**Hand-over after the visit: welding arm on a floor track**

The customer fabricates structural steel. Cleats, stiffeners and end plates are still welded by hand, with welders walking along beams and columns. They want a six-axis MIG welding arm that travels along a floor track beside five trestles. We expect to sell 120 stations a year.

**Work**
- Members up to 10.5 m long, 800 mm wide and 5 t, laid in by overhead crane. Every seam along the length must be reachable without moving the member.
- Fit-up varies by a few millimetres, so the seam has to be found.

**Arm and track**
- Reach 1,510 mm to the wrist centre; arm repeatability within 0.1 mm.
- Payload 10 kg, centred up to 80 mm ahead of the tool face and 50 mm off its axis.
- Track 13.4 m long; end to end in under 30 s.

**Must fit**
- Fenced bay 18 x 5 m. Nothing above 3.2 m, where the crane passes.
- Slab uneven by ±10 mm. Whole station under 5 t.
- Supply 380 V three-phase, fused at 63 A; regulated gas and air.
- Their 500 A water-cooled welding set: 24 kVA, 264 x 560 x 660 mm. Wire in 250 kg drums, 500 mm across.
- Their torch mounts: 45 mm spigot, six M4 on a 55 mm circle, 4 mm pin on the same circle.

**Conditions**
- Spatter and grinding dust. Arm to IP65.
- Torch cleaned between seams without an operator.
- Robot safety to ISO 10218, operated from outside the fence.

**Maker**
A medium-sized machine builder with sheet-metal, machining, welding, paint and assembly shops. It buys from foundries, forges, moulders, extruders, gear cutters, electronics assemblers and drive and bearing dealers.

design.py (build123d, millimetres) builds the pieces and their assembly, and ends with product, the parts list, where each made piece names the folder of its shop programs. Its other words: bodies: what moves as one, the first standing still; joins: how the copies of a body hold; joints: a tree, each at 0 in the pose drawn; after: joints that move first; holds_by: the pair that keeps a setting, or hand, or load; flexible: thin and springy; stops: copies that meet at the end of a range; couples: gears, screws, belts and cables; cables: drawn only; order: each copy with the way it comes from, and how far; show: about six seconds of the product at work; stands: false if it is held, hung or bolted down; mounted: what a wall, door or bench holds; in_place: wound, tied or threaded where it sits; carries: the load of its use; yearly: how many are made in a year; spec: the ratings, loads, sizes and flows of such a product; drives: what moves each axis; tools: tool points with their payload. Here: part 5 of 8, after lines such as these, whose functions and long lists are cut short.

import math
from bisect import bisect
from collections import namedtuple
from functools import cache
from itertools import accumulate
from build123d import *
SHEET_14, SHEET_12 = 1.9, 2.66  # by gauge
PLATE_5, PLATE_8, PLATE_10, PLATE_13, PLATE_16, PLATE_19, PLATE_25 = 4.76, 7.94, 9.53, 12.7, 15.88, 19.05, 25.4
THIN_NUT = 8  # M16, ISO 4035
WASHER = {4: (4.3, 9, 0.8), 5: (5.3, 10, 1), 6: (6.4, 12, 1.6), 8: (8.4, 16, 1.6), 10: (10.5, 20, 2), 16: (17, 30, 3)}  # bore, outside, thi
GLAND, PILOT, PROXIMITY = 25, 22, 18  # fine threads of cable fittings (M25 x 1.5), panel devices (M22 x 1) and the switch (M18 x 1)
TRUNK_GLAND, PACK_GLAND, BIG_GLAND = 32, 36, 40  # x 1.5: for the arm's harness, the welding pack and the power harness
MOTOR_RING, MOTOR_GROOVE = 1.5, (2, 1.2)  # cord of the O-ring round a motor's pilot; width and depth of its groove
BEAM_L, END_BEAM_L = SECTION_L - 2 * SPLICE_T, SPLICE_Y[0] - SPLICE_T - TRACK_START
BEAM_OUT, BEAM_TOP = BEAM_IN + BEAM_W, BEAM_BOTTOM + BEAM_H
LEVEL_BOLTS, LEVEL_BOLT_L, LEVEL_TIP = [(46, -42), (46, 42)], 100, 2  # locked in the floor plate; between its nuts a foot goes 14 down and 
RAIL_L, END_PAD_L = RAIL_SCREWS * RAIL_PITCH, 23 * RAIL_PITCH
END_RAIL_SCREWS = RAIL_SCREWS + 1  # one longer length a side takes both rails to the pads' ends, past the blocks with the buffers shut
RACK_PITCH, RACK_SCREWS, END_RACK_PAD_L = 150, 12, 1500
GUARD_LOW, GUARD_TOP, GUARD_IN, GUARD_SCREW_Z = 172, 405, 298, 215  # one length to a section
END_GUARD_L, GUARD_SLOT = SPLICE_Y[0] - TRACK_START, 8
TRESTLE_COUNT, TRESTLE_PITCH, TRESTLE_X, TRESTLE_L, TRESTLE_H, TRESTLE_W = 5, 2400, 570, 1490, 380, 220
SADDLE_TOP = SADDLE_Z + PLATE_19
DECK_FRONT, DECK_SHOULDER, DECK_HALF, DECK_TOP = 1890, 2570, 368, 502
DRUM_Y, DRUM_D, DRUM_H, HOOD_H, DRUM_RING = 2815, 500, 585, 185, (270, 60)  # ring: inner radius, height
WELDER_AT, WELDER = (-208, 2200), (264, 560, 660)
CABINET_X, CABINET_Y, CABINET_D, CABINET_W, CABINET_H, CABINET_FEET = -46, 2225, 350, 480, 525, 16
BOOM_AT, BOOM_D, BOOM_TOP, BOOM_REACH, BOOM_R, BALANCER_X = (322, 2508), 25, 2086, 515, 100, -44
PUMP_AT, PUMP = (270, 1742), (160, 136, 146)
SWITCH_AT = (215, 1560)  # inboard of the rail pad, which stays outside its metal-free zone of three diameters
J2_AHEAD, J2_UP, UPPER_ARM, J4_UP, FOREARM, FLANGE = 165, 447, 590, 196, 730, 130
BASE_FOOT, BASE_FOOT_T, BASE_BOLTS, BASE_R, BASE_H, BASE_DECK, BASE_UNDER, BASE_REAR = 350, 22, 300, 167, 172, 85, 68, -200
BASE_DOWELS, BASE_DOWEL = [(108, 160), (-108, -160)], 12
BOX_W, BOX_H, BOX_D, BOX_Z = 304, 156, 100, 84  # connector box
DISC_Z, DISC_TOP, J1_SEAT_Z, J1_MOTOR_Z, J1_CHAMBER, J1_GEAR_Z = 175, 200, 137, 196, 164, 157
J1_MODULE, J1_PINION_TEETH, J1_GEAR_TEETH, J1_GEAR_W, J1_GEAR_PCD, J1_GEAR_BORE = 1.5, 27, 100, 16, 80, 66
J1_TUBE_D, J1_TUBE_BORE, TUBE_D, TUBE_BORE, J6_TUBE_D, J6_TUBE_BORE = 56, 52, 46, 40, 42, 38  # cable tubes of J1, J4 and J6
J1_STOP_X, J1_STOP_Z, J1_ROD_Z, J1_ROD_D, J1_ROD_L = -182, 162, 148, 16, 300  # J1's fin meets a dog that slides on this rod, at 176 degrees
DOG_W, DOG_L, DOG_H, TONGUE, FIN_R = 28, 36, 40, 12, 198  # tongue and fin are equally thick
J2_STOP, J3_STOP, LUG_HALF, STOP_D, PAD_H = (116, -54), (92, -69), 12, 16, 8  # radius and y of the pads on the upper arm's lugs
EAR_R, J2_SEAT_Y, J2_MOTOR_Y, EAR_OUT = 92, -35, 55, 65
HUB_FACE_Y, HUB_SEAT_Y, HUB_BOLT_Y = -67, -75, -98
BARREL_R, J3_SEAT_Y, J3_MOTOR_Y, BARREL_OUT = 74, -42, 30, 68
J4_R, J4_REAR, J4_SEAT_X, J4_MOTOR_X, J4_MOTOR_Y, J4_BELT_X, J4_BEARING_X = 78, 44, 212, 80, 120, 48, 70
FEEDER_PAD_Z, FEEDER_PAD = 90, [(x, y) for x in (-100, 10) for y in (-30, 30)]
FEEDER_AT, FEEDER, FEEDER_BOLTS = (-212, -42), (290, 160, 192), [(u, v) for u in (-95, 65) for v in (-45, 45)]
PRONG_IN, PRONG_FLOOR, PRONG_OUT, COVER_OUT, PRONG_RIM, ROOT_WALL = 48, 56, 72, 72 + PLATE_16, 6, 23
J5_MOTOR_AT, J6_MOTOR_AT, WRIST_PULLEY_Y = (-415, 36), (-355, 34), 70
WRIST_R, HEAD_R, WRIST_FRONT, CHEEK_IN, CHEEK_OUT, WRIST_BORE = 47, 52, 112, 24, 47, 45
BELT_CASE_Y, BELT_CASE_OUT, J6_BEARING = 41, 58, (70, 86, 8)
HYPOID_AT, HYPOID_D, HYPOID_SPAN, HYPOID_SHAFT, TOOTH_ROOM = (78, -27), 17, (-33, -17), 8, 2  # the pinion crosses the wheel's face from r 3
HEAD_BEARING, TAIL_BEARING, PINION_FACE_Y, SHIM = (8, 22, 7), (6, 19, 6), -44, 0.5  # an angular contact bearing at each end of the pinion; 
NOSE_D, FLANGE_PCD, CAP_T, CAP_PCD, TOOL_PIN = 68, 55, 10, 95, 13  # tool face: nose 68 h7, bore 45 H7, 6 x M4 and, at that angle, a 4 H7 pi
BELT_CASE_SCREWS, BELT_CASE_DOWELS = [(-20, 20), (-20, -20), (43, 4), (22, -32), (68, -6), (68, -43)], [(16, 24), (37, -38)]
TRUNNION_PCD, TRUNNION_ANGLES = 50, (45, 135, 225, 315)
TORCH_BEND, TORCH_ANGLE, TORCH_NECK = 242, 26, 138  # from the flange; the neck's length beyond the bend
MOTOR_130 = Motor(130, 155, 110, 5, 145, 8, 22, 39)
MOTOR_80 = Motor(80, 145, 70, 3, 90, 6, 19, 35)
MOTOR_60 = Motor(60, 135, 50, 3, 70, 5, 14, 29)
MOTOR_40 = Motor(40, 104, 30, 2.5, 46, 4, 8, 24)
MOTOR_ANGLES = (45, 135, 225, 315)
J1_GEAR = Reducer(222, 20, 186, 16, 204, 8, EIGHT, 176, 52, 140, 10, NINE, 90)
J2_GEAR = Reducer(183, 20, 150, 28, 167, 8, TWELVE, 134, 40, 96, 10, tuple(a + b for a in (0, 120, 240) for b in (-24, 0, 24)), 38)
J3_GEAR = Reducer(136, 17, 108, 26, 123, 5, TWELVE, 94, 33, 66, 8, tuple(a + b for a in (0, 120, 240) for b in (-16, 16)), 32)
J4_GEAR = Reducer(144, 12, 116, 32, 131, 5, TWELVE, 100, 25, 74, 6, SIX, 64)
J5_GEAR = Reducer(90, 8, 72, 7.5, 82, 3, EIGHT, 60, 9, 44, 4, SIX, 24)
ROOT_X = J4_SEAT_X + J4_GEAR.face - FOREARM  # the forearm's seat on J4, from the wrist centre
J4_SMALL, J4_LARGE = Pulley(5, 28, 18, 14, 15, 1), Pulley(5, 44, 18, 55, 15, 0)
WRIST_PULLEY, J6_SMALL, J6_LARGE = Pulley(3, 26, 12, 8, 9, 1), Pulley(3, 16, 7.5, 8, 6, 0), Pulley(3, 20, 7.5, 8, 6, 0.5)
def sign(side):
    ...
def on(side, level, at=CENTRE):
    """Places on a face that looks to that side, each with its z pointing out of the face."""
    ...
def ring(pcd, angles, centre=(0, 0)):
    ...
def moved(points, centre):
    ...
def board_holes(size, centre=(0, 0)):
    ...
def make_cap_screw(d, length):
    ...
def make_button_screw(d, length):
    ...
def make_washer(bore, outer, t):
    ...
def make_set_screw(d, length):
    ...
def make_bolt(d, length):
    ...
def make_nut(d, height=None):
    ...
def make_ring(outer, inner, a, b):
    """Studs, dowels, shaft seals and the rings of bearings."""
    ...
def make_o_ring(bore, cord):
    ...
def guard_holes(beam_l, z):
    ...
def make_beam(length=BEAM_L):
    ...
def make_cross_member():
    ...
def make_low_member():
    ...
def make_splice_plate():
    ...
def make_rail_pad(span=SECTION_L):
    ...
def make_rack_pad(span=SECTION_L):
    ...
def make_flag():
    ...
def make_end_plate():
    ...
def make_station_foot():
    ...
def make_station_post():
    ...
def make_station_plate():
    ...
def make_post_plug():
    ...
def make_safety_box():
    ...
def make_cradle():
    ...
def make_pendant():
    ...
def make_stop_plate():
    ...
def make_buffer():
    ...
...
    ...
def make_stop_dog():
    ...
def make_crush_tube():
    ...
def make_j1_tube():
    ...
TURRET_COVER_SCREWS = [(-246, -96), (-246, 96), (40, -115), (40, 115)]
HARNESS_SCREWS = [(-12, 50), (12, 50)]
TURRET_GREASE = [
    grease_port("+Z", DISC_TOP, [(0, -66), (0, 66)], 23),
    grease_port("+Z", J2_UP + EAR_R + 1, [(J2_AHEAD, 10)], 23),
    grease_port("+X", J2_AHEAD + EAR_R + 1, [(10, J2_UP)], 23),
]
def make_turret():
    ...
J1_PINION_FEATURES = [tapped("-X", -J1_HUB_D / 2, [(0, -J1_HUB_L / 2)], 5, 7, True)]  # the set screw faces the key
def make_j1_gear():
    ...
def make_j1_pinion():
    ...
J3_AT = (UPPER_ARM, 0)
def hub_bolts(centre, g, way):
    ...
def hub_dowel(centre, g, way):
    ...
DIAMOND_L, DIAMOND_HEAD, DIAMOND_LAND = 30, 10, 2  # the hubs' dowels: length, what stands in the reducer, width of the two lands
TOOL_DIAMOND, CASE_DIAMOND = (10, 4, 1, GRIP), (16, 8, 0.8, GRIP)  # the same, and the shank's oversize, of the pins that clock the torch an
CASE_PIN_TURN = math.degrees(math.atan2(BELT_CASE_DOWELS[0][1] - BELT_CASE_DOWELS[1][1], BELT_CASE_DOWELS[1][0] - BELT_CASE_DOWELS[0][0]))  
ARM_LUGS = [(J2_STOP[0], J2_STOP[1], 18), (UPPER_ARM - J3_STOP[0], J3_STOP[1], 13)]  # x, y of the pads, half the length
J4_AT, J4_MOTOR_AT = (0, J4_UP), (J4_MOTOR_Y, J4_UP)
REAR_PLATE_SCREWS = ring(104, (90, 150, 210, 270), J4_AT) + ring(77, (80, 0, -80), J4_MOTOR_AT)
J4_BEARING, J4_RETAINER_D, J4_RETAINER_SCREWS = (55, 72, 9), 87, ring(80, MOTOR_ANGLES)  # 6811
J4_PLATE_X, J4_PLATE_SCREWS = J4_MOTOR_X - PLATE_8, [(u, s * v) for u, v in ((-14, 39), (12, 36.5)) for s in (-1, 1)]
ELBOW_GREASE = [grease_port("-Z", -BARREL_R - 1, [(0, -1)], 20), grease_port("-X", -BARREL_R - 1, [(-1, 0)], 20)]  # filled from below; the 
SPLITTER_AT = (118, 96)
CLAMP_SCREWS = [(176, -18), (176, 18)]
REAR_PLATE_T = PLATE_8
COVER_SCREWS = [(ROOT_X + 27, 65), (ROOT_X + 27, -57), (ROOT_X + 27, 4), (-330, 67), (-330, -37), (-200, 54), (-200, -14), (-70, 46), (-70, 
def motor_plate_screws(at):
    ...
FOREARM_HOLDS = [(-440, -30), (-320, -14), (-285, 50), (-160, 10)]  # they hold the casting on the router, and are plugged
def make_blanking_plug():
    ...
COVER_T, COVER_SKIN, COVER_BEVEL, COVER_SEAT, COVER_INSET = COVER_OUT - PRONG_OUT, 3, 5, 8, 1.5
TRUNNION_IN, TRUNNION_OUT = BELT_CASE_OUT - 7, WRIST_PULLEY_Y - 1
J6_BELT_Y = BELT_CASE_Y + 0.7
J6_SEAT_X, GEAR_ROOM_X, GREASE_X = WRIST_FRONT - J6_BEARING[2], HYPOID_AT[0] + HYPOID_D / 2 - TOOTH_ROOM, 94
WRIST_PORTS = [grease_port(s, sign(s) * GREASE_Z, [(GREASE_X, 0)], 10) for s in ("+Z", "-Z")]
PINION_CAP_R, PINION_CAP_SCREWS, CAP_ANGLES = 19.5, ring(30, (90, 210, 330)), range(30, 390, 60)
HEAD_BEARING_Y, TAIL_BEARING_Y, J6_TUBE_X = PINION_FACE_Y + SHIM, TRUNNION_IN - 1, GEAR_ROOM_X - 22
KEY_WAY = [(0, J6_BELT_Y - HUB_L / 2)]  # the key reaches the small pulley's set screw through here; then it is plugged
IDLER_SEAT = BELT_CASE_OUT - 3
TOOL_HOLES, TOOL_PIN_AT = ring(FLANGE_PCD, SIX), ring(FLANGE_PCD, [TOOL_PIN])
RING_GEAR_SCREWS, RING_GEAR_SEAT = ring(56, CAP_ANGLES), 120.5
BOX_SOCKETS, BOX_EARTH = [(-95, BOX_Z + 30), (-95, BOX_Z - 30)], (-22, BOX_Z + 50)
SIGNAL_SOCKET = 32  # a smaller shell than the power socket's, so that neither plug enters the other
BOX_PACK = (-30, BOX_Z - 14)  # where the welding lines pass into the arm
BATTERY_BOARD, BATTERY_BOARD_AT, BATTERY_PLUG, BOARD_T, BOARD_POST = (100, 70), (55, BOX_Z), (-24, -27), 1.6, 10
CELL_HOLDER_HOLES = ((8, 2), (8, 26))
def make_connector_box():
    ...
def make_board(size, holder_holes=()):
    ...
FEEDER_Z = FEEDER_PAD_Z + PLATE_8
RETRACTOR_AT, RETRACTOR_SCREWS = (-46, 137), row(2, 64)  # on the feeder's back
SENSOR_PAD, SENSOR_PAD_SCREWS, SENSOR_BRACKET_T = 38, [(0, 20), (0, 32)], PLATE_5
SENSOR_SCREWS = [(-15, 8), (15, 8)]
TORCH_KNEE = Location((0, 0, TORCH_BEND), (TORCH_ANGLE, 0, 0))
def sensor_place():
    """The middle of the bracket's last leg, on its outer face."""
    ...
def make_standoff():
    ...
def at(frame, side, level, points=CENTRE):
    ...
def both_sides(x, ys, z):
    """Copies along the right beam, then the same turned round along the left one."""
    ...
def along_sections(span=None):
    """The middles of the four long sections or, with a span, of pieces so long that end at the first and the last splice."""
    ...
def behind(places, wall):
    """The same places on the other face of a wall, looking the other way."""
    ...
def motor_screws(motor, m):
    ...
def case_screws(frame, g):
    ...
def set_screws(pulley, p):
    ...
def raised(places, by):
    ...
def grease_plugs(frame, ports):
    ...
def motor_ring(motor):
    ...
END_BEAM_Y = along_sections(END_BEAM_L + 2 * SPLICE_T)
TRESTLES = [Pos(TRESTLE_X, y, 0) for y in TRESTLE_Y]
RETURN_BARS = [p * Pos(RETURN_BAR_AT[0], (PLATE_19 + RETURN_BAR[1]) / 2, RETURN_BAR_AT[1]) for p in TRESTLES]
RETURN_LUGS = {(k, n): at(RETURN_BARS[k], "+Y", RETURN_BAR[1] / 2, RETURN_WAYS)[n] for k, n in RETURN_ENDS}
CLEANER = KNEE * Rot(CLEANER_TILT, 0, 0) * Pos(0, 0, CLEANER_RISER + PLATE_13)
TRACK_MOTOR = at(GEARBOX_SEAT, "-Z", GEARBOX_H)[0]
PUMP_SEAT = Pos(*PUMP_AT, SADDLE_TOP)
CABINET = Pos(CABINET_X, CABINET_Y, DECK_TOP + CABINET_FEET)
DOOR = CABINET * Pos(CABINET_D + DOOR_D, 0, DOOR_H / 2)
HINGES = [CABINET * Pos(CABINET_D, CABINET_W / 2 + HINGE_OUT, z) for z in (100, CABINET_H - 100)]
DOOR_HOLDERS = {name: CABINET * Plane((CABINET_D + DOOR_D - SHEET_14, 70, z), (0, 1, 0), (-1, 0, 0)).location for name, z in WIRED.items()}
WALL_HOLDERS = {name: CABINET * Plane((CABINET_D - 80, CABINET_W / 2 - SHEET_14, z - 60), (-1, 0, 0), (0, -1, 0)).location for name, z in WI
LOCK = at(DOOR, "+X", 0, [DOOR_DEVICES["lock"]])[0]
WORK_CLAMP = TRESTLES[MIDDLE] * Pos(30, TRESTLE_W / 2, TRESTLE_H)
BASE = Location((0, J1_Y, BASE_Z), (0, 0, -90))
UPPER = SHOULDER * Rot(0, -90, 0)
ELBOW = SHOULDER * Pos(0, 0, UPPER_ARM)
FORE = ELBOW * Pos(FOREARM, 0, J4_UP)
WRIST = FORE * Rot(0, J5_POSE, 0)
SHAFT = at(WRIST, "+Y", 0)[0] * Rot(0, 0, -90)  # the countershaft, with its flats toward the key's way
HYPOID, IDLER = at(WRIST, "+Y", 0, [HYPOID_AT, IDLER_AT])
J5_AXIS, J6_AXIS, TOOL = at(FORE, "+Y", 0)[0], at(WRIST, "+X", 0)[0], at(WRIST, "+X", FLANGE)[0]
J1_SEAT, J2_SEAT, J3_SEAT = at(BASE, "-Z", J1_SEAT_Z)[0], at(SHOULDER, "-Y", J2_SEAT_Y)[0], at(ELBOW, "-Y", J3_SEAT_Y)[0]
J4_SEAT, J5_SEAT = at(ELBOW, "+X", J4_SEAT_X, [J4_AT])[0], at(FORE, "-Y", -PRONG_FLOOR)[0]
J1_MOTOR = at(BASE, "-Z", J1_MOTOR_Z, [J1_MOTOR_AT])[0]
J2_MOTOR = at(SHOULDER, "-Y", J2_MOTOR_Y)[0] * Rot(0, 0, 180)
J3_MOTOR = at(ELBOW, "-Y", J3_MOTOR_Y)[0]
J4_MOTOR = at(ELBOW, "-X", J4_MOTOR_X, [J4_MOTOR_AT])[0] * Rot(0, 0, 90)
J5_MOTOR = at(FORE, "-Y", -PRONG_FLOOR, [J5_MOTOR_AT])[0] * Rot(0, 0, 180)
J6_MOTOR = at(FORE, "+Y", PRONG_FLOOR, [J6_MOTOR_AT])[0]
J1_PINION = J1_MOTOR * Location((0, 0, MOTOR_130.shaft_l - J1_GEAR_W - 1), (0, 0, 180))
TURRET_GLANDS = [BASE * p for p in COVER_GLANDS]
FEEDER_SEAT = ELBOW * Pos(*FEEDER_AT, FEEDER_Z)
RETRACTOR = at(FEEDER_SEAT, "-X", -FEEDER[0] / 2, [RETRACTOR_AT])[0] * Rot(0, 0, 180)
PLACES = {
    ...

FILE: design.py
    "Track stator": [TRACK_MOTOR],
    "Track rotor": [TRACK_MOTOR],
    "Track brake": [TRACK_MOTOR],
    "Track encoder": [TRACK_MOTOR],
    "Track motor screw": motor_screws(TRACK_MOTOR, MOTOR_80),
    "Overtravel switch": [Pos(*SWITCH_AT, SADDLE_TOP)],
    "Overtravel switch nut": [Pos(*SWITCH_AT, SADDLE_TOP)],
    "Oil pump": [PUMP_SEAT],
    "Pump screw": on("+Z", SADDLE_TOP + 5, PUMP_SCREWS),
    "Tower bracket": [PUMP_SEAT],
    "Signal tower": at(PUMP_SEAT, "+Z", SHELF_Z + SHEET_12, [TOWER_AT]),
    "Signal tower nut": behind(at(PUMP_SEAT, "+Z", SHELF_Z + SHEET_12, [TOWER_AT]), SHEET_12),
    "Bracket screw": at(PUMP_SEAT, "-Y", -PUMP[1] / 2 - SHEET_12, BRACKET_SCREWS),
    "Guard": both_sides(0, along_sections(), 0),
    "End guard": both_sides(0, along_sections(END_GUARD_L), 0),
    "Guard screw": [p for ys, length in ((along_sections(), BEAM_L), (END_BEAM_Y, END_BEAM_L)) for side in both_sides(0, ys, 0) for p in at(side, "+X", BEAM_OUT + SHEET_12, guard_holes(length, GUARD_SCREW_Z))],
    "Turret": [BASE],
    "J1 tube seal": [BASE * Pos(0, 0, DISC_Z + 3)],
    "J1 reducer case": [J1_SEAT],
    "J1 reducer output": [J1_SEAT],
    "J1 reducer input": [J1_SEAT],
    "J1 O-ring": [J1_SEAT * Pos(0, 0, o_ring_of(J1_GEAR)[2])],
    "J1 gear": [BASE * Pos(0, 0, J1_GEAR_Z)],
    "J1 gear screw": at(BASE, "+Z", J1_GEAR_Z + J1_GEAR_W - 6, ring(J1_GEAR_PCD, MOTOR_ANGLES)),
    "J1 case screw": case_screws(J1_SEAT, J1_GEAR),
    "Base": [BASE],
    "J1 cable tube": [BASE],
    "Deck plug": at(BASE, "+Z", BASE_DECK, BASE_HOLDS),
    "J1 stop dog": [BASE * Pos(J1_STOP_X, 0, DOG_Z)],
    "J1 crush tube": [p for s in ("-Y", "+Y") for p in at(BASE, s, sign(s) * DOG_L / 2, [(J1_STOP_X, J1_ROD_Z)])],
    "J1 stop rod": at(BASE, "+Y", -J1_ROD_L / 2, [(J1_STOP_X, J1_ROD_Z)]),
    "J1 rod screw": at(BASE, "+Z", J1_ROD_Z + J1_ROD_D / 2 + 6, J1_ROD_SCREW),
    "J1 output screw": at(BASE, "-Z", BASE_UNDER, ring(J1_GEAR.out_pcd, J1_GEAR.out_angles)),
    "Base dowel": at(BASE, "+Z", -18, BASE_DOWELS),
    "Base screw": at(BASE, "+Z", BASE_FOOT_T, BASE_HOLES),
    "Box post": at(BASE, "-X", BASE_REAR, BOX_SCREWS),
    "Connector box": [BASE * Pos(BASE_REAR - BOX_D, 0, BOX_Z)],
    "Board standoff": at(BASE, "+X", BASE_REAR - BOX_D, board_holes(BATTERY_BOARD, BATTERY_BOARD_AT)),
    "Box earth stud": at(BASE, "+X", BASE_REAR - BOX_D, [BOX_EARTH]),
    "Box earth washer": raised(at(BASE, "+X", BASE_REAR - BOX_D, [BOX_EARTH]), SHEET_14),
    "Box earth nut": raised(at(BASE, "+X", BASE_REAR - BOX_D, [BOX_EARTH]), SHEET_14 + WASHER[5][2]),
    "Pack junction": at(BASE, "-X", BASE_REAR - BOX_D, [BOX_PACK]),
    "Pack junction nut": behind(at(BASE, "-X", BASE_REAR - BOX_D, [BOX_PACK]), SHEET_14),
    "Base socket": at(BASE, "-X", BASE_REAR - BOX_D, BOX_SOCKETS[:1]),
    "Base socket nut": behind(at(BASE, "-X", BASE_REAR - BOX_D, BOX_SOCKETS[:1]), SHEET_14),
    "Signal socket": at(BASE, "-X", BASE_REAR - BOX_D, BOX_SOCKETS[1:]),
    "Signal socket nut": behind(at(BASE, "-X", BASE_REAR - BOX_D, BOX_SOCKETS[1:]), SHEET_14),
    "Battery board": at(BASE, "+X", BASE_REAR - BOX_D + BOARD_POST, [BATTERY_BOARD_AT]),
    "Battery board screw": at(BASE, "+X", BASE_REAR - BOX_D + BOARD_POST + BOARD_T, board_holes(BATTERY_BOARD, BATTERY_BOARD_AT)),
    "Connector box screw": at(BASE, "-X", BASE_REAR - BOX_D, BOX_SCREWS),
    "J1 motor O-ring": motor_ring(J1_MOTOR),
    "J1 stator": [J1_MOTOR],
    "J1 rotor": [J1_MOTOR * Rot(0, 0, 180)],
    "J1 brake": [J1_MOTOR],
    "J1 encoder": [J1_MOTOR],
    "J1 pinion": [J1_PINION],
    "J1 pinion screw": at(J1_PINION, "-X", -MOTOR_130.shaft / 2 - 6, J1_PINION_FEATURES[0].at),
    "J1 motor screw": motor_screws(J1_MOTOR, MOTOR_130),
    "J2 reducer case": [J2_SEAT],
    "J2 reducer output": [UPPER * on("-Y", J2_SEAT_Y)[0] * Rot(0, 0, 60)],
    "J2 reducer input": [J2_SEAT * Rot(0, 0, 180)],
    "J2 O-ring": [J2_SEAT * Pos(0, 0, o_ring_of(J2_GEAR)[2])],
    "J2 case screw": case_screws(J2_SEAT, J2_GEAR),
    "J2 motor O-ring": motor_ring(J2_MOTOR),
    "J2 stator": [J2_MOTOR],
    "J2 rotor": [J2_MOTOR],
    "J2 brake": [J2_MOTOR],
    "J2 encoder": [J2_MOTOR],
    "J2 input screw": at(J2_MOTOR, "+Z", draw_bolt_seat(MOTOR_130)),
    "J2 motor screw": motor_screws(J2_MOTOR, MOTOR_130),
    "Turret grease plug": grease_plugs(BASE, TURRET_GREASE),
    "Harness clamp": [BASE],
    "Harness clamp screw": at(BASE, "+Z", DISC_TOP + 5, HARNESS_SCREWS),
    "Turret cover": [BASE],
    "Harness gland": TURRET_GLANDS[2:],
    "Turret cover screw": at(BASE, "+Z", DISC_TOP + 5, TURRET_COVER_SCREWS),
    "Pack gland": TURRET_GLANDS[:1],
    "Conduit gland": TURRET_GLANDS[1:2],
    "Upper arm": [UPPER],
    "Stop pad": [p for s in "+-" for p in at(UPPER, s + "Z", sign(s) * LUG_HALF, [(x, y) for x, y, _ in ARM_LUGS])],
    "J2 dowel": at(UPPER, "-Y", HUB_SEAT_Y + DIAMOND_HEAD, hub_dowel((0, 0), J2_GEAR, 1)),
    "J2 bolt ring": [at(UPPER, "-Y", HUB_BOLT_Y)[0] * Rot(0, 0, 60)],
    "J2 output screw": at(UPPER, "-Y", HUB_BOLT_Y - PLATE_5, hub_bolts((0, 0), J2_GEAR, 1)),
    "Elbow housing": [ELBOW],
    "J3 reducer case": [J3_SEAT],
    "J3 reducer output": [UPPER * on("-Y", J3_SEAT_Y, [J3_AT])[0]],
    "J3 reducer input": [J3_SEAT],
    "J3 O-ring": [J3_SEAT * Pos(0, 0, o_ring_of(J3_GEAR)[2])],
    "J3 case screw": case_screws(J3_SEAT, J3_GEAR),
    "J3 motor O-ring": motor_ring(J3_MOTOR),
    "Elbow grease plug": grease_plugs(ELBOW, ELBOW_GREASE),
    "J3 stator": [J3_MOTOR],
    "J3 rotor": [J3_MOTOR],
    "J3 brake": [J3_MOTOR],
    "J3 encoder": [J3_MOTOR],
    "J3 input screw": at(J3_MOTOR, "+Z", draw_bolt_seat(MOTOR_80)),
    "J3 motor screw": motor_screws(J3_MOTOR, MOTOR_80),
    "J4 reducer case": [J4_SEAT],
    "J4 reducer output": [J4_SEAT],
    "J4 reducer input": [J4_SEAT],
    "J4 O-ring": [J4_SEAT * Pos(0, 0, o_ring_of(J4_GEAR)[2])],
    "J4 case screw": case_screws(J4_SEAT, J4_GEAR),
    "J4 sleeve": at(ELBOW, "+X", J4_BELT_X, [J4_AT]),
    "J4 bearing inner ring": at(ELBOW, "+X", J4_BEARING_X, [J4_AT]),
    "J4 bearing outer ring": at(ELBOW, "+X", J4_BEARING_X, [J4_AT]),
    "J4 snap ring": at(ELBOW, "-X", J4_BEARING_X, [J4_AT]),
    "J4 retainer": at(ELBOW, "-X", J4_BEARING_X, [J4_AT]),
    "J4 retainer screw": at(ELBOW, "-X", J4_BEARING_X - SHEET_12, moved(J4_RETAINER_SCREWS, J4_AT)),
    "J4 pulley": at(ELBOW, "+X", J4_BELT_X, [J4_AT]),
    "J4 pulley screw": set_screws(at(ELBOW, "+X", J4_BELT_X, [J4_AT])[0], J4_LARGE),
    "J4 motor plate": [ELBOW * Pos(J4_PLATE_X, *J4_MOTOR_AT)],
    "J4 stator": [J4_MOTOR],
    "J4 rotor": [J4_MOTOR],
    "J4 brake": [J4_MOTOR],
    "J4 encoder": [J4_MOTOR],
    "J4 motor screw": motor_screws(J4_MOTOR, MOTOR_60),
    "J4 motor pulley": [J4_MOTOR * Pos(0, 0, J4_MOTOR_X - J4_BELT_X - J4_SMALL.width)],
    "J4 motor pulley screw": set_screws(J4_MOTOR * Pos(0, 0, J4_MOTOR_X - J4_BELT_X - J4_SMALL.width), J4_SMALL),
    "J4 plate washer": at(ELBOW, "+X", J4_MOTOR_X, moved(J4_PLATE_SCREWS, J4_MOTOR_AT)),
    "J4 plate screw": raised(at(ELBOW, "+X", J4_MOTOR_X, moved(J4_PLATE_SCREWS, J4_MOTOR_AT)), WASHER[5][2]),
    "J4 belt": [ELBOW],
    "J4 cable tube": at(ELBOW, "+X", J4_REAR - REAR_PLATE_T - 2, [J4_AT]),
    "Rear plate": [ELBOW * Pos(J4_REAR, 0, 0)],
    "Rear plate screw": at(ELBOW, "-X", J4_REAR - REAR_PLATE_T, REAR_PLATE_SCREWS),
    "J4 tube seal": at(ELBOW, "+X", J4_REAR - REAR_PLATE_T, [J4_AT]),
    "Harness splitter": at(ELBOW, "-Y", -8, [SPLITTER_AT]),
    "Harness splitter nut": behind(at(ELBOW, "-Y", -8, [SPLITTER_AT]), 16),
    "J3 dowel": at(UPPER, "-Y", HUB_SEAT_Y + DIAMOND_HEAD, hub_dowel(J3_AT, J3_GEAR, -1)),
    "J3 bolt ring": at(UPPER, "-Y", HUB_BOLT_Y, [J3_AT]),
    "J3 output screw": at(UPPER, "-Y", HUB_BOLT_Y - PLATE_5, hub_bolts(J3_AT, J3_GEAR, -1)),
    "Forearm": [FORE],
    "Blanking plug": [p for s in "-+" for p in at(FORE, s + "Y", sign(s) * (PRONG_FLOOR + 2), FOREARM_HOLDS)],
    "J4 output screw": at(FORE, "+X", ROOT_X + ROOT_WALL, ring(J4_GEAR.out_pcd, J4_GEAR.out_angles)),
    "Wrist body": [WRIST],
    "J6 cable tube": [J6_AXIS],
    "Pinion seal": [HYPOID * Pos(0, 0, BELT_CASE_Y - 4)],
    "Hypoid pinion": [HYPOID],
    "Pinion bearing inner ring": [HYPOID * Pos(0, 0, HEAD_BEARING_Y)],
    "Pinion bearing outer ring": [HYPOID * Pos(0, 0, HEAD_BEARING_Y)],
    "Pinion shim": [HYPOID * Pos(0, 0, PINION_FACE_Y)],
    "Pinion cap": at(WRIST, "-Y", PINION_FACE_Y, [HYPOID_AT]),
    "Pinion cap screw": at(WRIST, "-Y", PINION_FACE_Y - SHEET_12, moved(PINION_CAP_SCREWS, HYPOID_AT)),
    "Hypoid pulley": [HYPOID * Pos(0, 0, J6_BELT_Y)],
    "Hypoid pulley screw": set_screws(HYPOID * Pos(0, 0, J6_BELT_Y), J6_LARGE),
    "Tail bearing inner ring": [HYPOID * Pos(0, 0, TAIL_BEARING_Y)],
    "Tail bearing outer ring": [HYPOID * Pos(0, 0, TAIL_BEARING_Y)],
    "Tail shim": [HYPOID * Pos(0, 0, TAIL_BEARING_Y + TAIL_BEARING[2])],
    "J6 wrist belt": [WRIST],
    "Belt case": [WRIST],
    "Idler stud": [IDLER * Pos(0, 0, TAIL_BEARING_Y - 8.5)],
    "Idler roller": [IDLER * Pos(0, 0, TAIL_BEARING_Y - 8.5)],
    "Idler screw": [IDLER * Pos(0, 0, IDLER_SEAT)],
    "Belt case dowel": at(WRIST, "+Y", BELT_CASE_Y - 8, BELT_CASE_DOWELS[:1]),
    "Belt case diamond pin": [p * Rot(0, 0, CASE_PIN_TURN) for p in at(WRIST, "+Y", BELT_CASE_Y - CASE_DIAMOND[1], BELT_CASE_DOWELS[1:])],
    "Belt case screw": at(WRIST, "+Y", BELT_CASE_OUT - 6, BELT_CASE_SCREWS),
    "J5 bearing inner ring": at(WRIST, "+Y", TRUNNION_IN),
    "J5 bearing outer ring": at(WRIST, "+Y", TRUNNION_IN),
    "Tool flange": [J6_AXIS],
    "J6 bearing inner ring": [J6_AXIS * Pos(0, 0, J6_SEAT_X)],
    "J6 bearing outer ring": [J6_AXIS * Pos(0, 0, J6_SEAT_X)],
    "Wheel shim": [J6_AXIS * Pos(0, 0, J6_SEAT_X - SHIM)],
    "Hypoid wheel": [J6_AXIS],
    "Wheel seal": [J6_AXIS],
    "Hypoid wheel screw": at(J6_AXIS, "+Z", RING_GEAR_SEAT, RING_GEAR_SCREWS),
    "Tool pin": at(J6_AXIS * Rot(0, 0, TOOL_PIN), "-Z", FLANGE + TOOL_DIAMOND[1], ring(FLANGE_PCD, [0])),
    "Nose cap": [J6_AXIS],
    "Nose cap screw": at(J6_AXIS, "+Z", WRIST_FRONT + CAP_T, ring(CAP_PCD, CAP_ANGLES)),
    "J6 seal": [J6_AXIS * Pos(0, 0, WRIST_FRONT + CAP_T - 5)],
    "Wrist grease plug": grease_plugs(WRIST, WRIST_PORTS),
    "J5 reducer case": [J5_SEAT],
    "J5 reducer output": [WRIST * on("-Y", -PRONG_FLOOR)[0]],
    "J5 reducer input": [J5_SEAT],
    "J5 case screw": case_screws(J5_SEAT, J5_GEAR),
    "J5 output screw": at(WRIST, "-Y", -PRONG_FLOOR - J5_GEAR.thick + 7, ring(J5_GEAR.out_pcd, J5_GEAR.out_angles)),
    "J5 pulley": at(FORE, "-Y", -WRIST_PULLEY_Y),
    "J5 pulley screw": set_screws(at(FORE, "-Y", -WRIST_PULLEY_Y)[0], WRIST_PULLEY),
    "Trunnion": [J5_AXIS],
    "Inner shaft bearing inner ring": [J5_AXIS * Pos(0, 0, TRUNNION_IN)],
    "Inner shaft bearing outer ring": [J5_AXIS * Pos(0, 0, TRUNNION_IN)],
    "Countershaft": [SHAFT],
    "Outer shaft bearing inner ring": [J5_AXIS * Pos(0, 0, TRUNNION_OUT - 5)],
    "Outer shaft bearing outer ring": [J5_AXIS * Pos(0, 0, TRUNNION_OUT - 5)],
    "Inner shaft pulley": [SHAFT * Pos(0, 0, J6_BELT_Y)],

    "Inner shaft pulley screw": set_screws(SHAFT * Pos(0, 0, J6_BELT_Y), J6_SMALL),
    "Key way plug": at(WRIST, "+Z", 35.5, KEY_WAY),
    "Trunnion screw": at(J5_AXIS, "+Z", TRUNNION_OUT, ring(TRUNNION_PCD, TRUNNION_ANGLES)),
    "Outer shaft pulley": [SHAFT * Pos(0, 0, WRIST_PULLEY_Y)],
    "Outer shaft pulley screw": set_screws(SHAFT * Pos(0, 0, WRIST_PULLEY_Y), WRIST_PULLEY),
    "J5 motor plate": [FORE * Pos(J5_MOTOR_AT[0], -PRONG_FLOOR, J5_MOTOR_AT[1]) * Rot(180, 0, 0)],
    "J5 stator": [J5_MOTOR],
    "J5 rotor": [J5_MOTOR],
    "J5 brake": [J5_MOTOR],
    "J5 encoder": [J5_MOTOR],
    "J5 motor screw": motor_screws(J5_MOTOR, MOTOR_40),
    "J5 motor pulley": [J5_MOTOR * Pos(0, 0, WRIST_PULLEY_Y - PRONG_FLOOR)],
    "J5 motor pulley screw": set_screws(J5_MOTOR * Pos(0, 0, WRIST_PULLEY_Y - PRONG_FLOOR), WRIST_PULLEY),
    "J5 plate washer": at(FORE, "-Y", -(PRONG_FLOOR + PLATE_5), motor_plate_screws(J5_MOTOR_AT)),
    "J5 plate screw": raised(at(FORE, "-Y", -(PRONG_FLOOR + PLATE_5), motor_plate_screws(J5_MOTOR_AT)), WASHER[4][2]),
    "J5 belt": [FORE],
    "J5 side cover": [FORE * Pos(0, -PRONG_OUT, 0)],
    "J5 cover screw": at(FORE, "-Y", -(PRONG_OUT + COVER_SEAT), COVER_SCREWS),
    "J6 motor plate": [FORE * Pos(J6_MOTOR_AT[0], PRONG_FLOOR, J6_MOTOR_AT[1])],
    "J6 stator": [J6_MOTOR],
    "J6 rotor": [J6_MOTOR],
    "J6 brake": [J6_MOTOR],
    "J6 encoder": [J6_MOTOR],
    "J6 motor screw": motor_screws(J6_MOTOR, MOTOR_40),
    "J6 motor pulley": [J6_MOTOR * Pos(0, 0, WRIST_PULLEY_Y - PRONG_FLOOR)],
    "J6 motor pulley screw": set_screws(J6_MOTOR * Pos(0, 0, WRIST_PULLEY_Y - PRONG_FLOOR), WRIST_PULLEY),
    "J6 plate washer": at(FORE, "+Y", (PRONG_FLOOR + PLATE_5), motor_plate_screws(J6_MOTOR_AT)),
    "J6 plate screw": raised(at(FORE, "+Y", (PRONG_FLOOR + PLATE_5), motor_plate_screws(J6_MOTOR_AT)), WASHER[4][2]),
    "J6 belt": [FORE],
    "J6 side cover": [FORE * Pos(0, PRONG_OUT, 0)],
    "J6 cover screw": at(FORE, "+Y", (PRONG_OUT + COVER_SEAT), COVER_SCREWS),
    "Torch mount": [TOOL],
    "Torch body": [TOOL],
    "Torch nut": [TOOL],
    "Torch neck": [TOOL],
    "Nozzle": [TOOL * TORCH_KNEE * Pos(0, 0, TORCH_NECK - 72)],
    "Torch screw": at(TOOL, "+Z", 8, TOOL_HOLES),
    "Sensor bracket": [TOOL],
    "Seam sensor": [TOOL * sensor_place()],
    "Sensor screw": at(TOOL * sensor_place(), "-Z", -SENSOR_BRACKET_T, SENSOR_SCREWS),
    "Sensor bracket screw": at(TOOL, "+Y", SENSOR_PAD + SENSOR_BRACKET_T, SENSOR_PAD_SCREWS),
    "Cable clamp": [ELBOW * Pos(CLAMP_SCREWS[0][0], 0, J4_UP + J4_R + 4)],
    "Clamp screw": at(ELBOW, "+Z", J4_UP + J4_R + 8, CLAMP_SCREWS) + at(RETRACTOR, "+Z", 4, RETRACTOR_SCREWS),
    "Feeder bracket": [ELBOW * Pos(0, 0, FEEDER_PAD_Z)],
    "Feeder bracket screw": at(ELBOW, "+Z", FEEDER_Z, FEEDER_PAD),
    "Feeder": [FEEDER_SEAT],
    "Feeder lid": [FEEDER_SEAT],
    "Feeder screw": at(FEEDER_SEAT, "-Z", -PLATE_8, FEEDER_BOLTS),
    "Retractor": [RETRACTOR],
    "Cabinet floor": [CABINET],
    "Cabinet foot": [Pos(x, CABINET_Y, DECK_TOP + CABINET_FEET / 2) for x in CABINET_FOOT_X],
    "Cabinet panel": [CABINET * Pos(PANEL_X, 0, 0)],
    "Cabinet shell": [CABINET],
    "Cabinet roof": [CABINET * Pos(0, 0, CABINET_H - SHEET_14)],
    "Cabinet sill": [CABINET * Pos(CABINET_D, 0, z) for z in (SHEET_14, CABINET_H - SHEET_14 - SILL_H)],
    "Panel stud": at(CABINET, "+X", PANEL_X, PANEL_STUDS),
    "Panel nut": at(CABINET, "+X", PANEL_X + PLATE_5 + WASHER[8][2], PANEL_STUDS),
    "Entry plate": at(CABINET, "+Z", SHEET_14, [ENTRY_AT]),
    "Entry plate screw": at(CABINET, "-Z", 0, moved(ENTRY_SCREWS, ENTRY_AT)),
    "Handle": [p for s in "-+" for p in at(CABINET, s + "Y", sign(s) * CABINET_W / 2, [HANDLE_AT])],
    "Handle screw": [p for s in "-+" for p in behind(at(CABINET, s + "Y", sign(s) * CABINET_W / 2, moved(HANDLE_SCREWS, HANDLE_AT)), SHEET_14)],
    "Cabinet gland": at(CABINET, "-Y", -CABINET_W / 2, CABINET_GLANDS),
    "Cabinet gland nut": behind(at(CABINET, "-Y", -CABINET_W / 2, CABINET_GLANDS), SHEET_14),
    "Power gland": at(CABINET, "-Y", -CABINET_W / 2, [POWER_GLAND]),
    "Power gland nut": behind(at(CABINET, "-Y", -CABINET_W / 2, [POWER_GLAND]), SHEET_14),
    "Fan": at(CABINET, "-Y", CABINET_W / 2 - SHEET_14, [FAN_AT]),
    "Outlet nut": at(CABINET, "-Y", CABINET_W / 2 - SHEET_14, moved(FAN_SCREWS, OUTLET_AT)),
    "Air filter": at(CABINET, "+Y", CABINET_W / 2, [FAN_AT, OUTLET_AT]),
    "Fan screw": at(CABINET, "+Y", CABINET_W / 2 + FILTER_FOOT, moved(FAN_SCREWS, FAN_AT) + moved(FAN_SCREWS, OUTLET_AT)),
    "Release socket": at(CABINET, "+Y", CABINET_W / 2, [RELEASE_AT["socket"]]),
    "Release button": at(CABINET, "+Y", CABINET_W / 2, [RELEASE_AT["button"]]),
    "Release selector": at(CABINET, "+Y", CABINET_W / 2, [RELEASE_AT["selector"]]),
    "Release nut": behind(at(CABINET, "+Y", CABINET_W / 2, RELEASE_AT.values()), SHEET_14),
    "Breaker": at(CABINET, "+X", PANEL_X + PLATE_5, MODULES[BREAKER]),
    "Servo drive": at(CABINET, "+X", PANEL_X + PLATE_5, MODULES[DRIVE]),
    "Controller": at(CABINET, "+X", PANEL_X + PLATE_5, MODULES[CONTROLLER]),
    "Power supply": at(CABINET, "+X", PANEL_X + PLATE_5, MODULES[SUPPLY]),
    "Contactor": at(CABINET, "+X", PANEL_X + PLATE_5, MODULES[CONTACTOR]),
    "Welder contactor": at(CABINET, "+X", PANEL_X + PLATE_5, MODULES[WELD_CONTACTOR]),
    "Safety relay": at(CABINET, "+X", PANEL_X + PLATE_5, MODULES[RELAY]),
    "Module screw": at(CABINET, "+X", PANEL_X + PLATE_5 + 3, MODULE_SCREWS),
    "Isolator": at(CABINET, "+Y", SHEET_14 - CABINET_W / 2, [ISOLATOR_AT]),
    "Isolator screw": at(CABINET, "-Y", -CABINET_W / 2, moved(ISOLATOR_SCREWS, ISOLATOR_AT)),
    "Earth bar": at(CABINET, "+X", PANEL_X + PLATE_5, [EARTH_BAR_AT]),
    "Earth washer": at(CABINET, "+X", PANEL_X + PLATE_5 + EARTH_BAR[2], moved(EARTH_BAR_SCREWS, EARTH_BAR_AT)),
    "Earth screw": at(CABINET, "+X", PANEL_X + PLATE_5 + EARTH_BAR[2] + WASHER[5][2], moved(EARTH_BAR_SCREWS, EARTH_BAR_AT)),
    "Board post": at(CABINET, "+X", PANEL_X + PLATE_5, board_holes(BRAKE_BOARD, BRAKE_BOARD_AT)),
    "Brake board": at(CABINET, "+X", PANEL_X + PLATE_5 + BOARD_POST, [BRAKE_BOARD_AT]),
    "Brake board screw": at(CABINET, "+X", PANEL_X + PLATE_5 + BOARD_POST + BOARD_T, board_holes(BRAKE_BOARD, BRAKE_BOARD_AT)),
    "Wall cable holder": list(WALL_HOLDERS.values()),
    "Cabinet door": [DOOR * Rot(0, 0, 180)],
    "Hinge pin": HINGES,
    "Hinge socket": HINGES,
    "Door cable holder": list(DOOR_HOLDERS.values()),
    "Door seal": [DOOR],
    "Door earth stud": at(DOOR, "-X", 0, [DOOR_EARTH]),
    "Door earth washer": raised(at(DOOR, "-X", 0, [DOOR_EARTH]), SHEET_14),
    "Door earth nut": raised(at(DOOR, "-X", 0, [DOOR_EARTH]), SHEET_14 + WASHER[5][2]),
    "Lamp": at(DOOR, "+X", 0, [DOOR_DEVICES["lamp"]]),
    "Lamp nut": behind(at(DOOR, "+X", 0, [DOOR_DEVICES["lamp"]]), SHEET_14),
    "Main switch": at(DOOR, "+X", 0, [DOOR_DEVICES["switch"]]),
    "Main switch nut": behind(at(DOOR, "+X", 0, [DOOR_DEVICES["switch"]]), SHEET_14),
    "Stop button": at(DOOR, "+X", 0, [DOOR_DEVICES["stop"]]),
    "Stop button nut": behind(at(DOOR, "+X", 0, [DOOR_DEVICES["stop"]]), SHEET_14),
    "Door lock": [LOCK],
    "Lock spindle": [LOCK],
    "Door lock nut": behind([LOCK], SHEET_14),
    "Lock cam": [LOCK * Pos(0, 0, CAM_Z)],
    "Cam washer": at(LOCK, "-Z", CAM_Z),
    "Cam screw": raised(at(LOCK, "-Z", CAM_Z), WASHER[5][2]),
    "Cabinet screw": [p for x in CABINET_FOOT_X for p in on("+Z", DECK_TOP + CABINET_FEET, moved(CABINET_FOOT_HOLES, (x, CABINET_Y)))],
    "Welder": [Pos(*WELDER_AT, DECK_TOP)],
    "Welder frame": [Pos(*WELDER_AT, DECK_TOP)],
    "Welder panel": [Pos(*WELDER_AT, DECK_TOP)],
    "Coolant tank": [Pos(*WELDER_AT, DECK_TOP)],
    "Welder screw": on("+Z", DECK_TOP + 4, moved(WELDER_LUGS, WELDER_AT)),
    "Boom foot": [Pos(*BOOM_AT, DECK_TOP)],
    "Boom": [Pos(*BOOM_AT, DECK_TOP + PLATE_10)],
    "Boom screw": on("+Z", DECK_TOP + PLATE_10, moved(BOOM_FOOT_HOLES, BOOM_AT)),
    "Balancer": [Pos(BALANCER_X, BOOM_AT[1], BOOM_TOP)],
    "Boom plug": on("-X", BOOM_AT[0] - BOOM_REACH, [(BOOM_AT[1], BOOM_TOP)]),
    "Wire drum": [Pos(0, DRUM_Y, DECK_TOP)],
    "Drum hood": [Pos(0, DRUM_Y, DECK_TOP + DRUM_H)],
    "Cleaner stand": [CLEANER],
    "Cleaner head": [CLEANER],
    "Cleaner sprayer": [CLEANER],
    "Cleaner bottle": [CLEANER],
    "Cleaner screw": at(CLEANER, "+Z", 8, CLEANER_SCREWS),
    "Lower flange": TRESTLES,
    "Trestle web": TRESTLES,
    "Upper flange": [p * Pos(0, 0, TRESTLE_H - PLATE_19) for p in TRESTLES],
    "Trestle end": [p * end for end in (Rot(0, 0, 180), Pos(TRESTLE_L, 0, 0)) for p in TRESTLES],
    "Trestle anchor": [p for t in TRESTLES for p in at(t, "+Z", PLATE_19, TRESTLE_ANCHORS)],
    "Return bar": RETURN_BARS,
    "Return lug": list(RETURN_LUGS.values()),
    "Return lug washer": raised(RETURN_LUGS.values(), LUG_T),
    "Return lug screw": raised(RETURN_LUGS.values(), LUG_T + LUG_WASHER[2]),
    "Work clamp": [WORK_CLAMP],
}

if __name__ == "__main__":
    assembly = Compound(children=[
        *[p * make_beam() for p in PLACES["Beam"]],  # Beam
        *[p * make_beam(END_BEAM_L) for p in PLACES["End beam"]],  # End beam
        *[p * make_cross_member() for p in PLACES["Cross member"]],  # Cross member
        *[p * make_low_member() for p in PLACES["Low member"]],  # Low member
        *[p * make_splice_plate() for p in PLACES["Splice plate"]],  # Splice plate
        *[p * make_ring(10, 0, 0, 30) for p in PLACES["Splice dowel"]],  # Splice dowel
        *[p * make_bolt(16, 50) for p in PLACES["Splice bolt"]],  # Splice bolt
        *[p * make_nut(16) for p in PLACES["Splice nut"]],  # Splice nut
        *[p * make_rail_pad() for p in PLACES["Rail pad"]],  # Rail pad
        *[p * make_rail_pad(END_PAD_L) for p in PLACES["End rail pad"]],  # End rail pad
        *[p * make_rack_pad() for p in PLACES["Rack pad"]],  # Rack pad
        *[p * make_rack_pad(END_RACK_PAD_L) for p in PLACES["End rack pad"]],  # End rack pad
        *[p * make_flag() for p in PLACES["Flag"]],  # Flag
        *[p * make_end_plate() for p in PLACES["End plate"]],  # End plate
        *[p * make_foot_plate() for p in PLACES["Foot plate"]],  # Foot plate
        *[p * make_gusset() for p in PLACES["Gusset"]],  # Gusset
        *[p * make_floor_plate() for p in PLACES["Floor plate"]],  # Floor plate
        *[p * make_nut(16, THIN_NUT) for p in PLACES["Level jam nut"]],  # Level jam nut
        *[p * make_nut(16, THIN_NUT) for p in PLACES["Level nut"]],  # Level nut
        *[p * make_washer(*WASHER[16]) for p in PLACES["Level washer"]],  # Level washer
        *[p * make_nut(16) for p in PLACES["Level top nut"]],  # Level top nut
        *[p * make_bolt(16, LEVEL_BOLT_L) for p in PLACES["Level bolt"]],  # Level bolt
        *[p * make_anchor() for p in PLACES["Anchor"]],  # Anchor
        *[p * make_trough() for p in PLACES["Trough"]],  # Trough
        *[p * make_channel() for p in PLACES["Channel"]],  # Channel
        *[p * make_chain_support() for p in PLACES["Chain support"]],  # Chain support
        *[p * make_glide_bar() for p in PLACES["Glide bar"]],  # Glide bar
        *[p * make_button_screw(6, 12) for p in PLACES["Glide bar screw"]],  # Glide bar screw
        *[p * make_button_screw(6, 12) for p in PLACES["Trough screw"]],  # Trough screw
        *[p * make_washer(*WASHER[6]) for p in PLACES["Frame earth washer"]],  # Frame earth washer
        *[p * make_cap_screw(6, 8) for p in PLACES["Frame earth screw"]],  # Frame earth screw
        *[p * make_energy_chain() for p in PLACES["Energy chain"]],  # Energy chain
        *[p * make_chain_bracket() for p in PLACES["Chain bracket"]],  # Chain bracket
        *[p * make_button_screw(6, 16) for p in PLACES["Chain lug screw"]],  # Chain lug screw
        *[p * make_rack() for p in PLACES["Rack"]],  # Rack
        *[p * make_cap_screw(8, 35) for p in PLACES["Rack screw"]],  # Rack screw
        *[p * make_rail() for p in PLACES["Rail"]],  # Rail
        *[p * make_rail(END_RAIL_SCREWS) for p in PLACES["End rail"]],  # End rail
        *[p * make_cap_screw(8, 25) for p in PLACES["Rail screw"]],  # Rail screw
        *[p * make_guide_block() for p in PLACES["Guide block"]],  # Guide block
        *[p * make_stop_plate() for p in PLACES["Stop plate"]],  # Stop plate
        *[p * make_ring(12, 0, -100, 0) for p in PLACES["Stop stud"]],  # Stop stud
        *[p * make_nut(12) for p in PLACES["Stop nut"]],  # Stop nut
        *[p * make_buffer() for p in PLACES["Buffer"]],  # Buffer
        *[p * make_station_foot() for p in PLACES["Station foot"]],  # Station foot
        *[p * make_station_post() for p in PLACES["Station post"]],  # Station post
        *[p * make_station_plate() for p in PLACES["Station plate"]],  # Station plate
        *[p * make_post_plug() for p in PLACES["Post plug"]],  # Post plug
        *[p * make_safety_box() for p in PLACES["Safety box"]],  # Safety box
        *[p * make_cradle() for p in PLACES["Pendant cradle"]],  # Pendant cradle
        *[p * make_button_screw(6, 12) for p in PLACES["Station screw"]],  # Station screw
        *[p * make_pendant() for p in PLACES["Pendant"]],  # Pendant
        *[p * make_saddle() for p in PLACES["Saddle"]],  # Saddle
        *[p * make_pedestal() for p in PLACES["Pedestal"]],  # Pedestal
        *[p * make_cleaner_arm() for p in PLACES["Cleaner arm"]],  # Cleaner arm
        *[p * make_cleaner_riser() for p in PLACES["Cleaner riser"]],  # Cleaner riser
        *[p * make_cleaner_flange() for p in PLACES["Cleaner flange"]],  # Cleaner flange
        *[p * make_pedestal_top() for p in PLACES["Pedestal top"]],  # Pedestal top
        *[p * make_bearer() for p in PLACES["Bearer"]],  # Bearer
        *[p * make_deck() for p in PLACES["Deck"]],  # Deck
        *[p * make_deck_rail() for p in PLACES["Deck rail"]],  # Deck rail
        *[p * make_drum_ring() for p in PLACES["Drum ring"]],  # Drum ring
        *[p * make_oiler_axle() for p in PLACES["Oiler axle"]],  # Oiler axle
        *[p * make_oiler_wheel() for p in PLACES["Oiler wheel"]],  # Oiler wheel
        *[p * make_button_screw(8, 25) for p in PLACES["Block screw"]],  # Block screw
        *[p * make_cap_screw(6, 25) for p in PLACES["Chain end screw"]],  # Chain end screw
        *[p * make_washer(*WASHER[8]) for p in PLACES["Toothed washer"]],  # Toothed washer
        *[p * make_cap_screw(8, 20) for p in PLACES["Saddle earth screw"]],  # Saddle earth screw
        *[p * make_deck_grommet() for p in PLACES["Deck grommet"]],  # Deck grommet
        *[p * make_gearbox() for p in PLACES["Gearbox"]],  # Gearbox
        *[p * make_gearbox_output() for p in PLACES["Gearbox output"]],  # Gearbox output
        *[p * make_gearbox_input() for p in PLACES["Gearbox input"]],  # Gearbox input
        *[p * make_gearbox_plate() for p in PLACES["Gearbox plate"]],  # Gearbox plate
        *[p * make_cap_screw(8, 25) for p in PLACES["Gearbox screw"]],  # Gearbox screw
        *[p * make_pinion() for p in PLACES["Pinion"]],  # Pinion
        *[p * make_washer(*PINION_WASHER) for p in PLACES["Pinion washer"]],  # Pinion washer
        *[p * make_cap_screw(10, 20) for p in PLACES["Pinion screw"]],  # Pinion screw
        *[p * make_washer(*WASHER[10]) for p in PLACES["Gearbox plate washer"]],  # Gearbox plate washer
        *[p * make_cap_screw(10, 30) for p in PLACES["Gearbox plate screw"]],  # Gearbox plate screw
        *[p * make_stator(MOTOR_80) for p in PLACES["Track stator"]],  # Track stator
        *[p * make_rotor(MOTOR_80) for p in PLACES["Track rotor"]],  # Track rotor
        *[p * make_brake(MOTOR_80) for p in PLACES["Track brake"]],  # Track brake
        *[p * make_encoder(MOTOR_80) for p in PLACES["Track encoder"]],  # Track encoder
        *[p * make_cap_screw(6, 20) for p in PLACES["Track motor screw"]],  # Track motor screw
        *[p * make_overtravel_switch() for p in PLACES["Overtravel switch"]],  # Overtravel switch
        *[p * make_lock_nut(PROXIMITY) for p in PLACES["Overtravel switch nut"]],  # Overtravel switch nut
        *[p * make_pump() for p in PLACES["Oil pump"]],  # Oil pump
        *[p * make_cap_screw(8, 20) for p in PLACES["Pump screw"]],  # Pump screw
        *[p * make_tower_bracket() for p in PLACES["Tower bracket"]],  # Tower bracket
        *[p * make_fitting(PILOT, TOWER_HEAD) for p in PLACES["Signal tower"]],  # Signal tower
        *[p * make_lock_nut(PILOT) for p in PLACES["Signal tower nut"]],  # Signal tower nut
        *[p * make_button_screw(6, 12) for p in PLACES["Bracket screw"]],  # Bracket screw
        *[p * make_guard() for p in PLACES["Guard"]],  # Guard
        *[p * make_guard(END_GUARD_L, END_BEAM_L) for p in PLACES["End guard"]],  # End guard
        *[p * make_button_screw(6, 10) for p in PLACES["Guard screw"]],  # Guard screw
        *[p * make_turret() for p in PLACES["Turret"]],  # Turret
        *[p * make_ring(J1_TUBE_D + 14, J1_TUBE_D, 0, 8) for p in PLACES["J1 tube seal"]],  # J1 tube seal
        *[p * make_reducer_case(J1_GEAR) for p in PLACES["J1 reducer case"]],  # J1 reducer case
        *[p * make_reducer_output(J1_GEAR) for p in PLACES["J1 reducer output"]],  # J1 reducer output
        *[p * make_j1_input() for p in PLACES["J1 reducer input"]],  # J1 reducer input
        *[p * make_o_ring(*o_ring_of(J1_GEAR)[:2]) for p in PLACES["J1 O-ring"]],  # J1 O-ring
        *[p * make_j1_gear() for p in PLACES["J1 gear"]],  # J1 gear
        *[p * make_cap_screw(5, 20) for p in PLACES["J1 gear screw"]],  # J1 gear screw
        *[p * make_cap_screw(8, 35) for p in PLACES["J1 case screw"]],  # J1 case screw
        *[p * make_base() for p in PLACES["Base"]],  # Base
        *[p * make_j1_tube() for p in PLACES["J1 cable tube"]],  # J1 cable tube
        *[p * make_blanking_plug() for p in PLACES["Deck plug"]],  # Deck plug
        *[p * make_stop_dog() for p in PLACES["J1 stop dog"]],  # J1 stop dog
        *[p * make_crush_tube() for p in PLACES["J1 crush tube"]],  # J1 crush tube
        *[p * make_ring(J1_ROD_D, 0, 0, J1_ROD_L) for p in PLACES["J1 stop rod"]],  # J1 stop rod
        *[p * make_set_screw(6, 6) for p in PLACES["J1 rod screw"]],  # J1 rod screw
        *[p * make_cap_screw(10, 35) for p in PLACES["J1 output screw"]],  # J1 output screw
        *[p * make_ring(BASE_DOWEL, 0, 0, 36) for p in PLACES["Base dowel"]],  # Base dowel
        *[p * make_cap_screw(16, 45) for p in PLACES["Base screw"]],  # Base screw
        *[p * make_post(5, 8, BOX_D - SHEET_14) for p in PLACES["Box post"]],  # Box post
        *[p * make_connector_box() for p in PLACES["Connector box"]],  # Connector box
        *[p * make_standoff() for p in PLACES["Board standoff"]],  # Board standoff
        *[p * make_ring(5, 0, 0, 15) for p in PLACES["Box earth stud"]],  # Box earth stud
        *[p * make_washer(*WASHER[5]) for p in PLACES["Box earth washer"]],  # Box earth washer
        *[p * make_nut(5) for p in PLACES["Box earth nut"]],  # Box earth nut
        *[p * make_fitting(BIG_GLAND, widened(SOCKET_HEAD, BIG_GLAND)) for p in PLACES["Pack junction"]],  # Pack junction
        *[p * make_lock_nut(BIG_GLAND) for p in PLACES["Pack junction nut"]],  # Pack junction nut
        *[p * make_fitting(BIG_GLAND, widened(SOCKET_HEAD, BIG_GLAND)) for p in PLACES["Base socket"]],  # Base socket
        *[p * make_lock_nut(BIG_GLAND) for p in PLACES["Base socket nut"]],  # Base socket nut
        *[p * make_fitting(SIGNAL_SOCKET, widened(SOCKET_HEAD, SIGNAL_SOCKET)) for p in PLACES["Signal socket"]],  # Signal socket
        *[p * make_lock_nut(SIGNAL_SOCKET) for p in PLACES["Signal socket nut"]],  # Signal socket nut
        *[p * make_board(BATTERY_BOARD, CELL_HOLDER_HOLES) for p in PLACES["Battery board"]],  # Battery board
        *[p * make_button_screw(3, 6) for p in PLACES["Battery board screw"]],  # Battery board screw
        *[p * make_button_screw(5, 10) for p in PLACES["Connector box screw"]],  # Connector box screw
        *[p * make_o_ring(MOTOR_130.pilot, MOTOR_RING) for p in PLACES["J1 motor O-ring"]],  # J1 motor O-ring
        *[p * make_stator(MOTOR_130) for p in PLACES["J1 stator"]],  # J1 stator
        *[p * make_rotor(MOTOR_130) for p in PLACES["J1 rotor"]],  # J1 rotor
        *[p * make_brake(MOTOR_130) for p in PLACES["J1 brake"]],  # J1 brake
        *[p * make_encoder(MOTOR_130) for p in PLACES["J1 encoder"]],  # J1 encoder
        *[p * make_j1_pinion() for p in PLACES["J1 pinion"]],  # J1 pinion
        *[p * make_set_screw(5, 6) for p in PLACES["J1 pinion screw"]],  # J1 pinion screw
        *[p * make_cap_screw(8, 22) for p in PLACES["J1 motor screw"]],  # J1 motor screw
        *[p * make_reducer_case(J2_GEAR) for p in PLACES["J2 reducer case"]],  # J2 reducer case
        *[p * make_reducer_output(J2_GEAR) for p in PLACES["J2 reducer output"]],  # J2 reducer output
        *[p * make_input_gear(J2_GEAR, MOTOR_130, J2_MOTOR_Y - J2_SEAT_Y) for p in PLACES["J2 reducer input"]],  # J2 reducer input
        *[p * make_o_ring(*o_ring_of(J2_GEAR)[:2]) for p in PLACES["J2 O-ring"]],  # J2 O-ring
        *[p * make_cap_screw(8, 35) for p in PLACES["J2 case screw"]],  # J2 case screw
        *[p * make_o_ring(MOTOR_130.pilot, MOTOR_RING) for p in PLACES["J2 motor O-ring"]],  # J2 motor O-ring
        *[p * make_stator(MOTOR_130) for p in PLACES["J2 stator"]],  # J2 stator
        *[p * make_rotor(MOTOR_130) for p in PLACES["J2 rotor"]],  # J2 rotor
        *[p * make_brake(MOTOR_130) for p in PLACES["J2 brake"]],  # J2 brake
        *[p * make_encoder(MOTOR_130) for p in PLACES["J2 encoder"]],  # J2 encoder
        *[p * make_cap_screw(8, 80) for p in PLACES["J2 input screw"]],  # J2 input screw
        *[p * make_cap_screw(8, 25) for p in PLACES["J2 motor screw"]],  # J2 motor screw
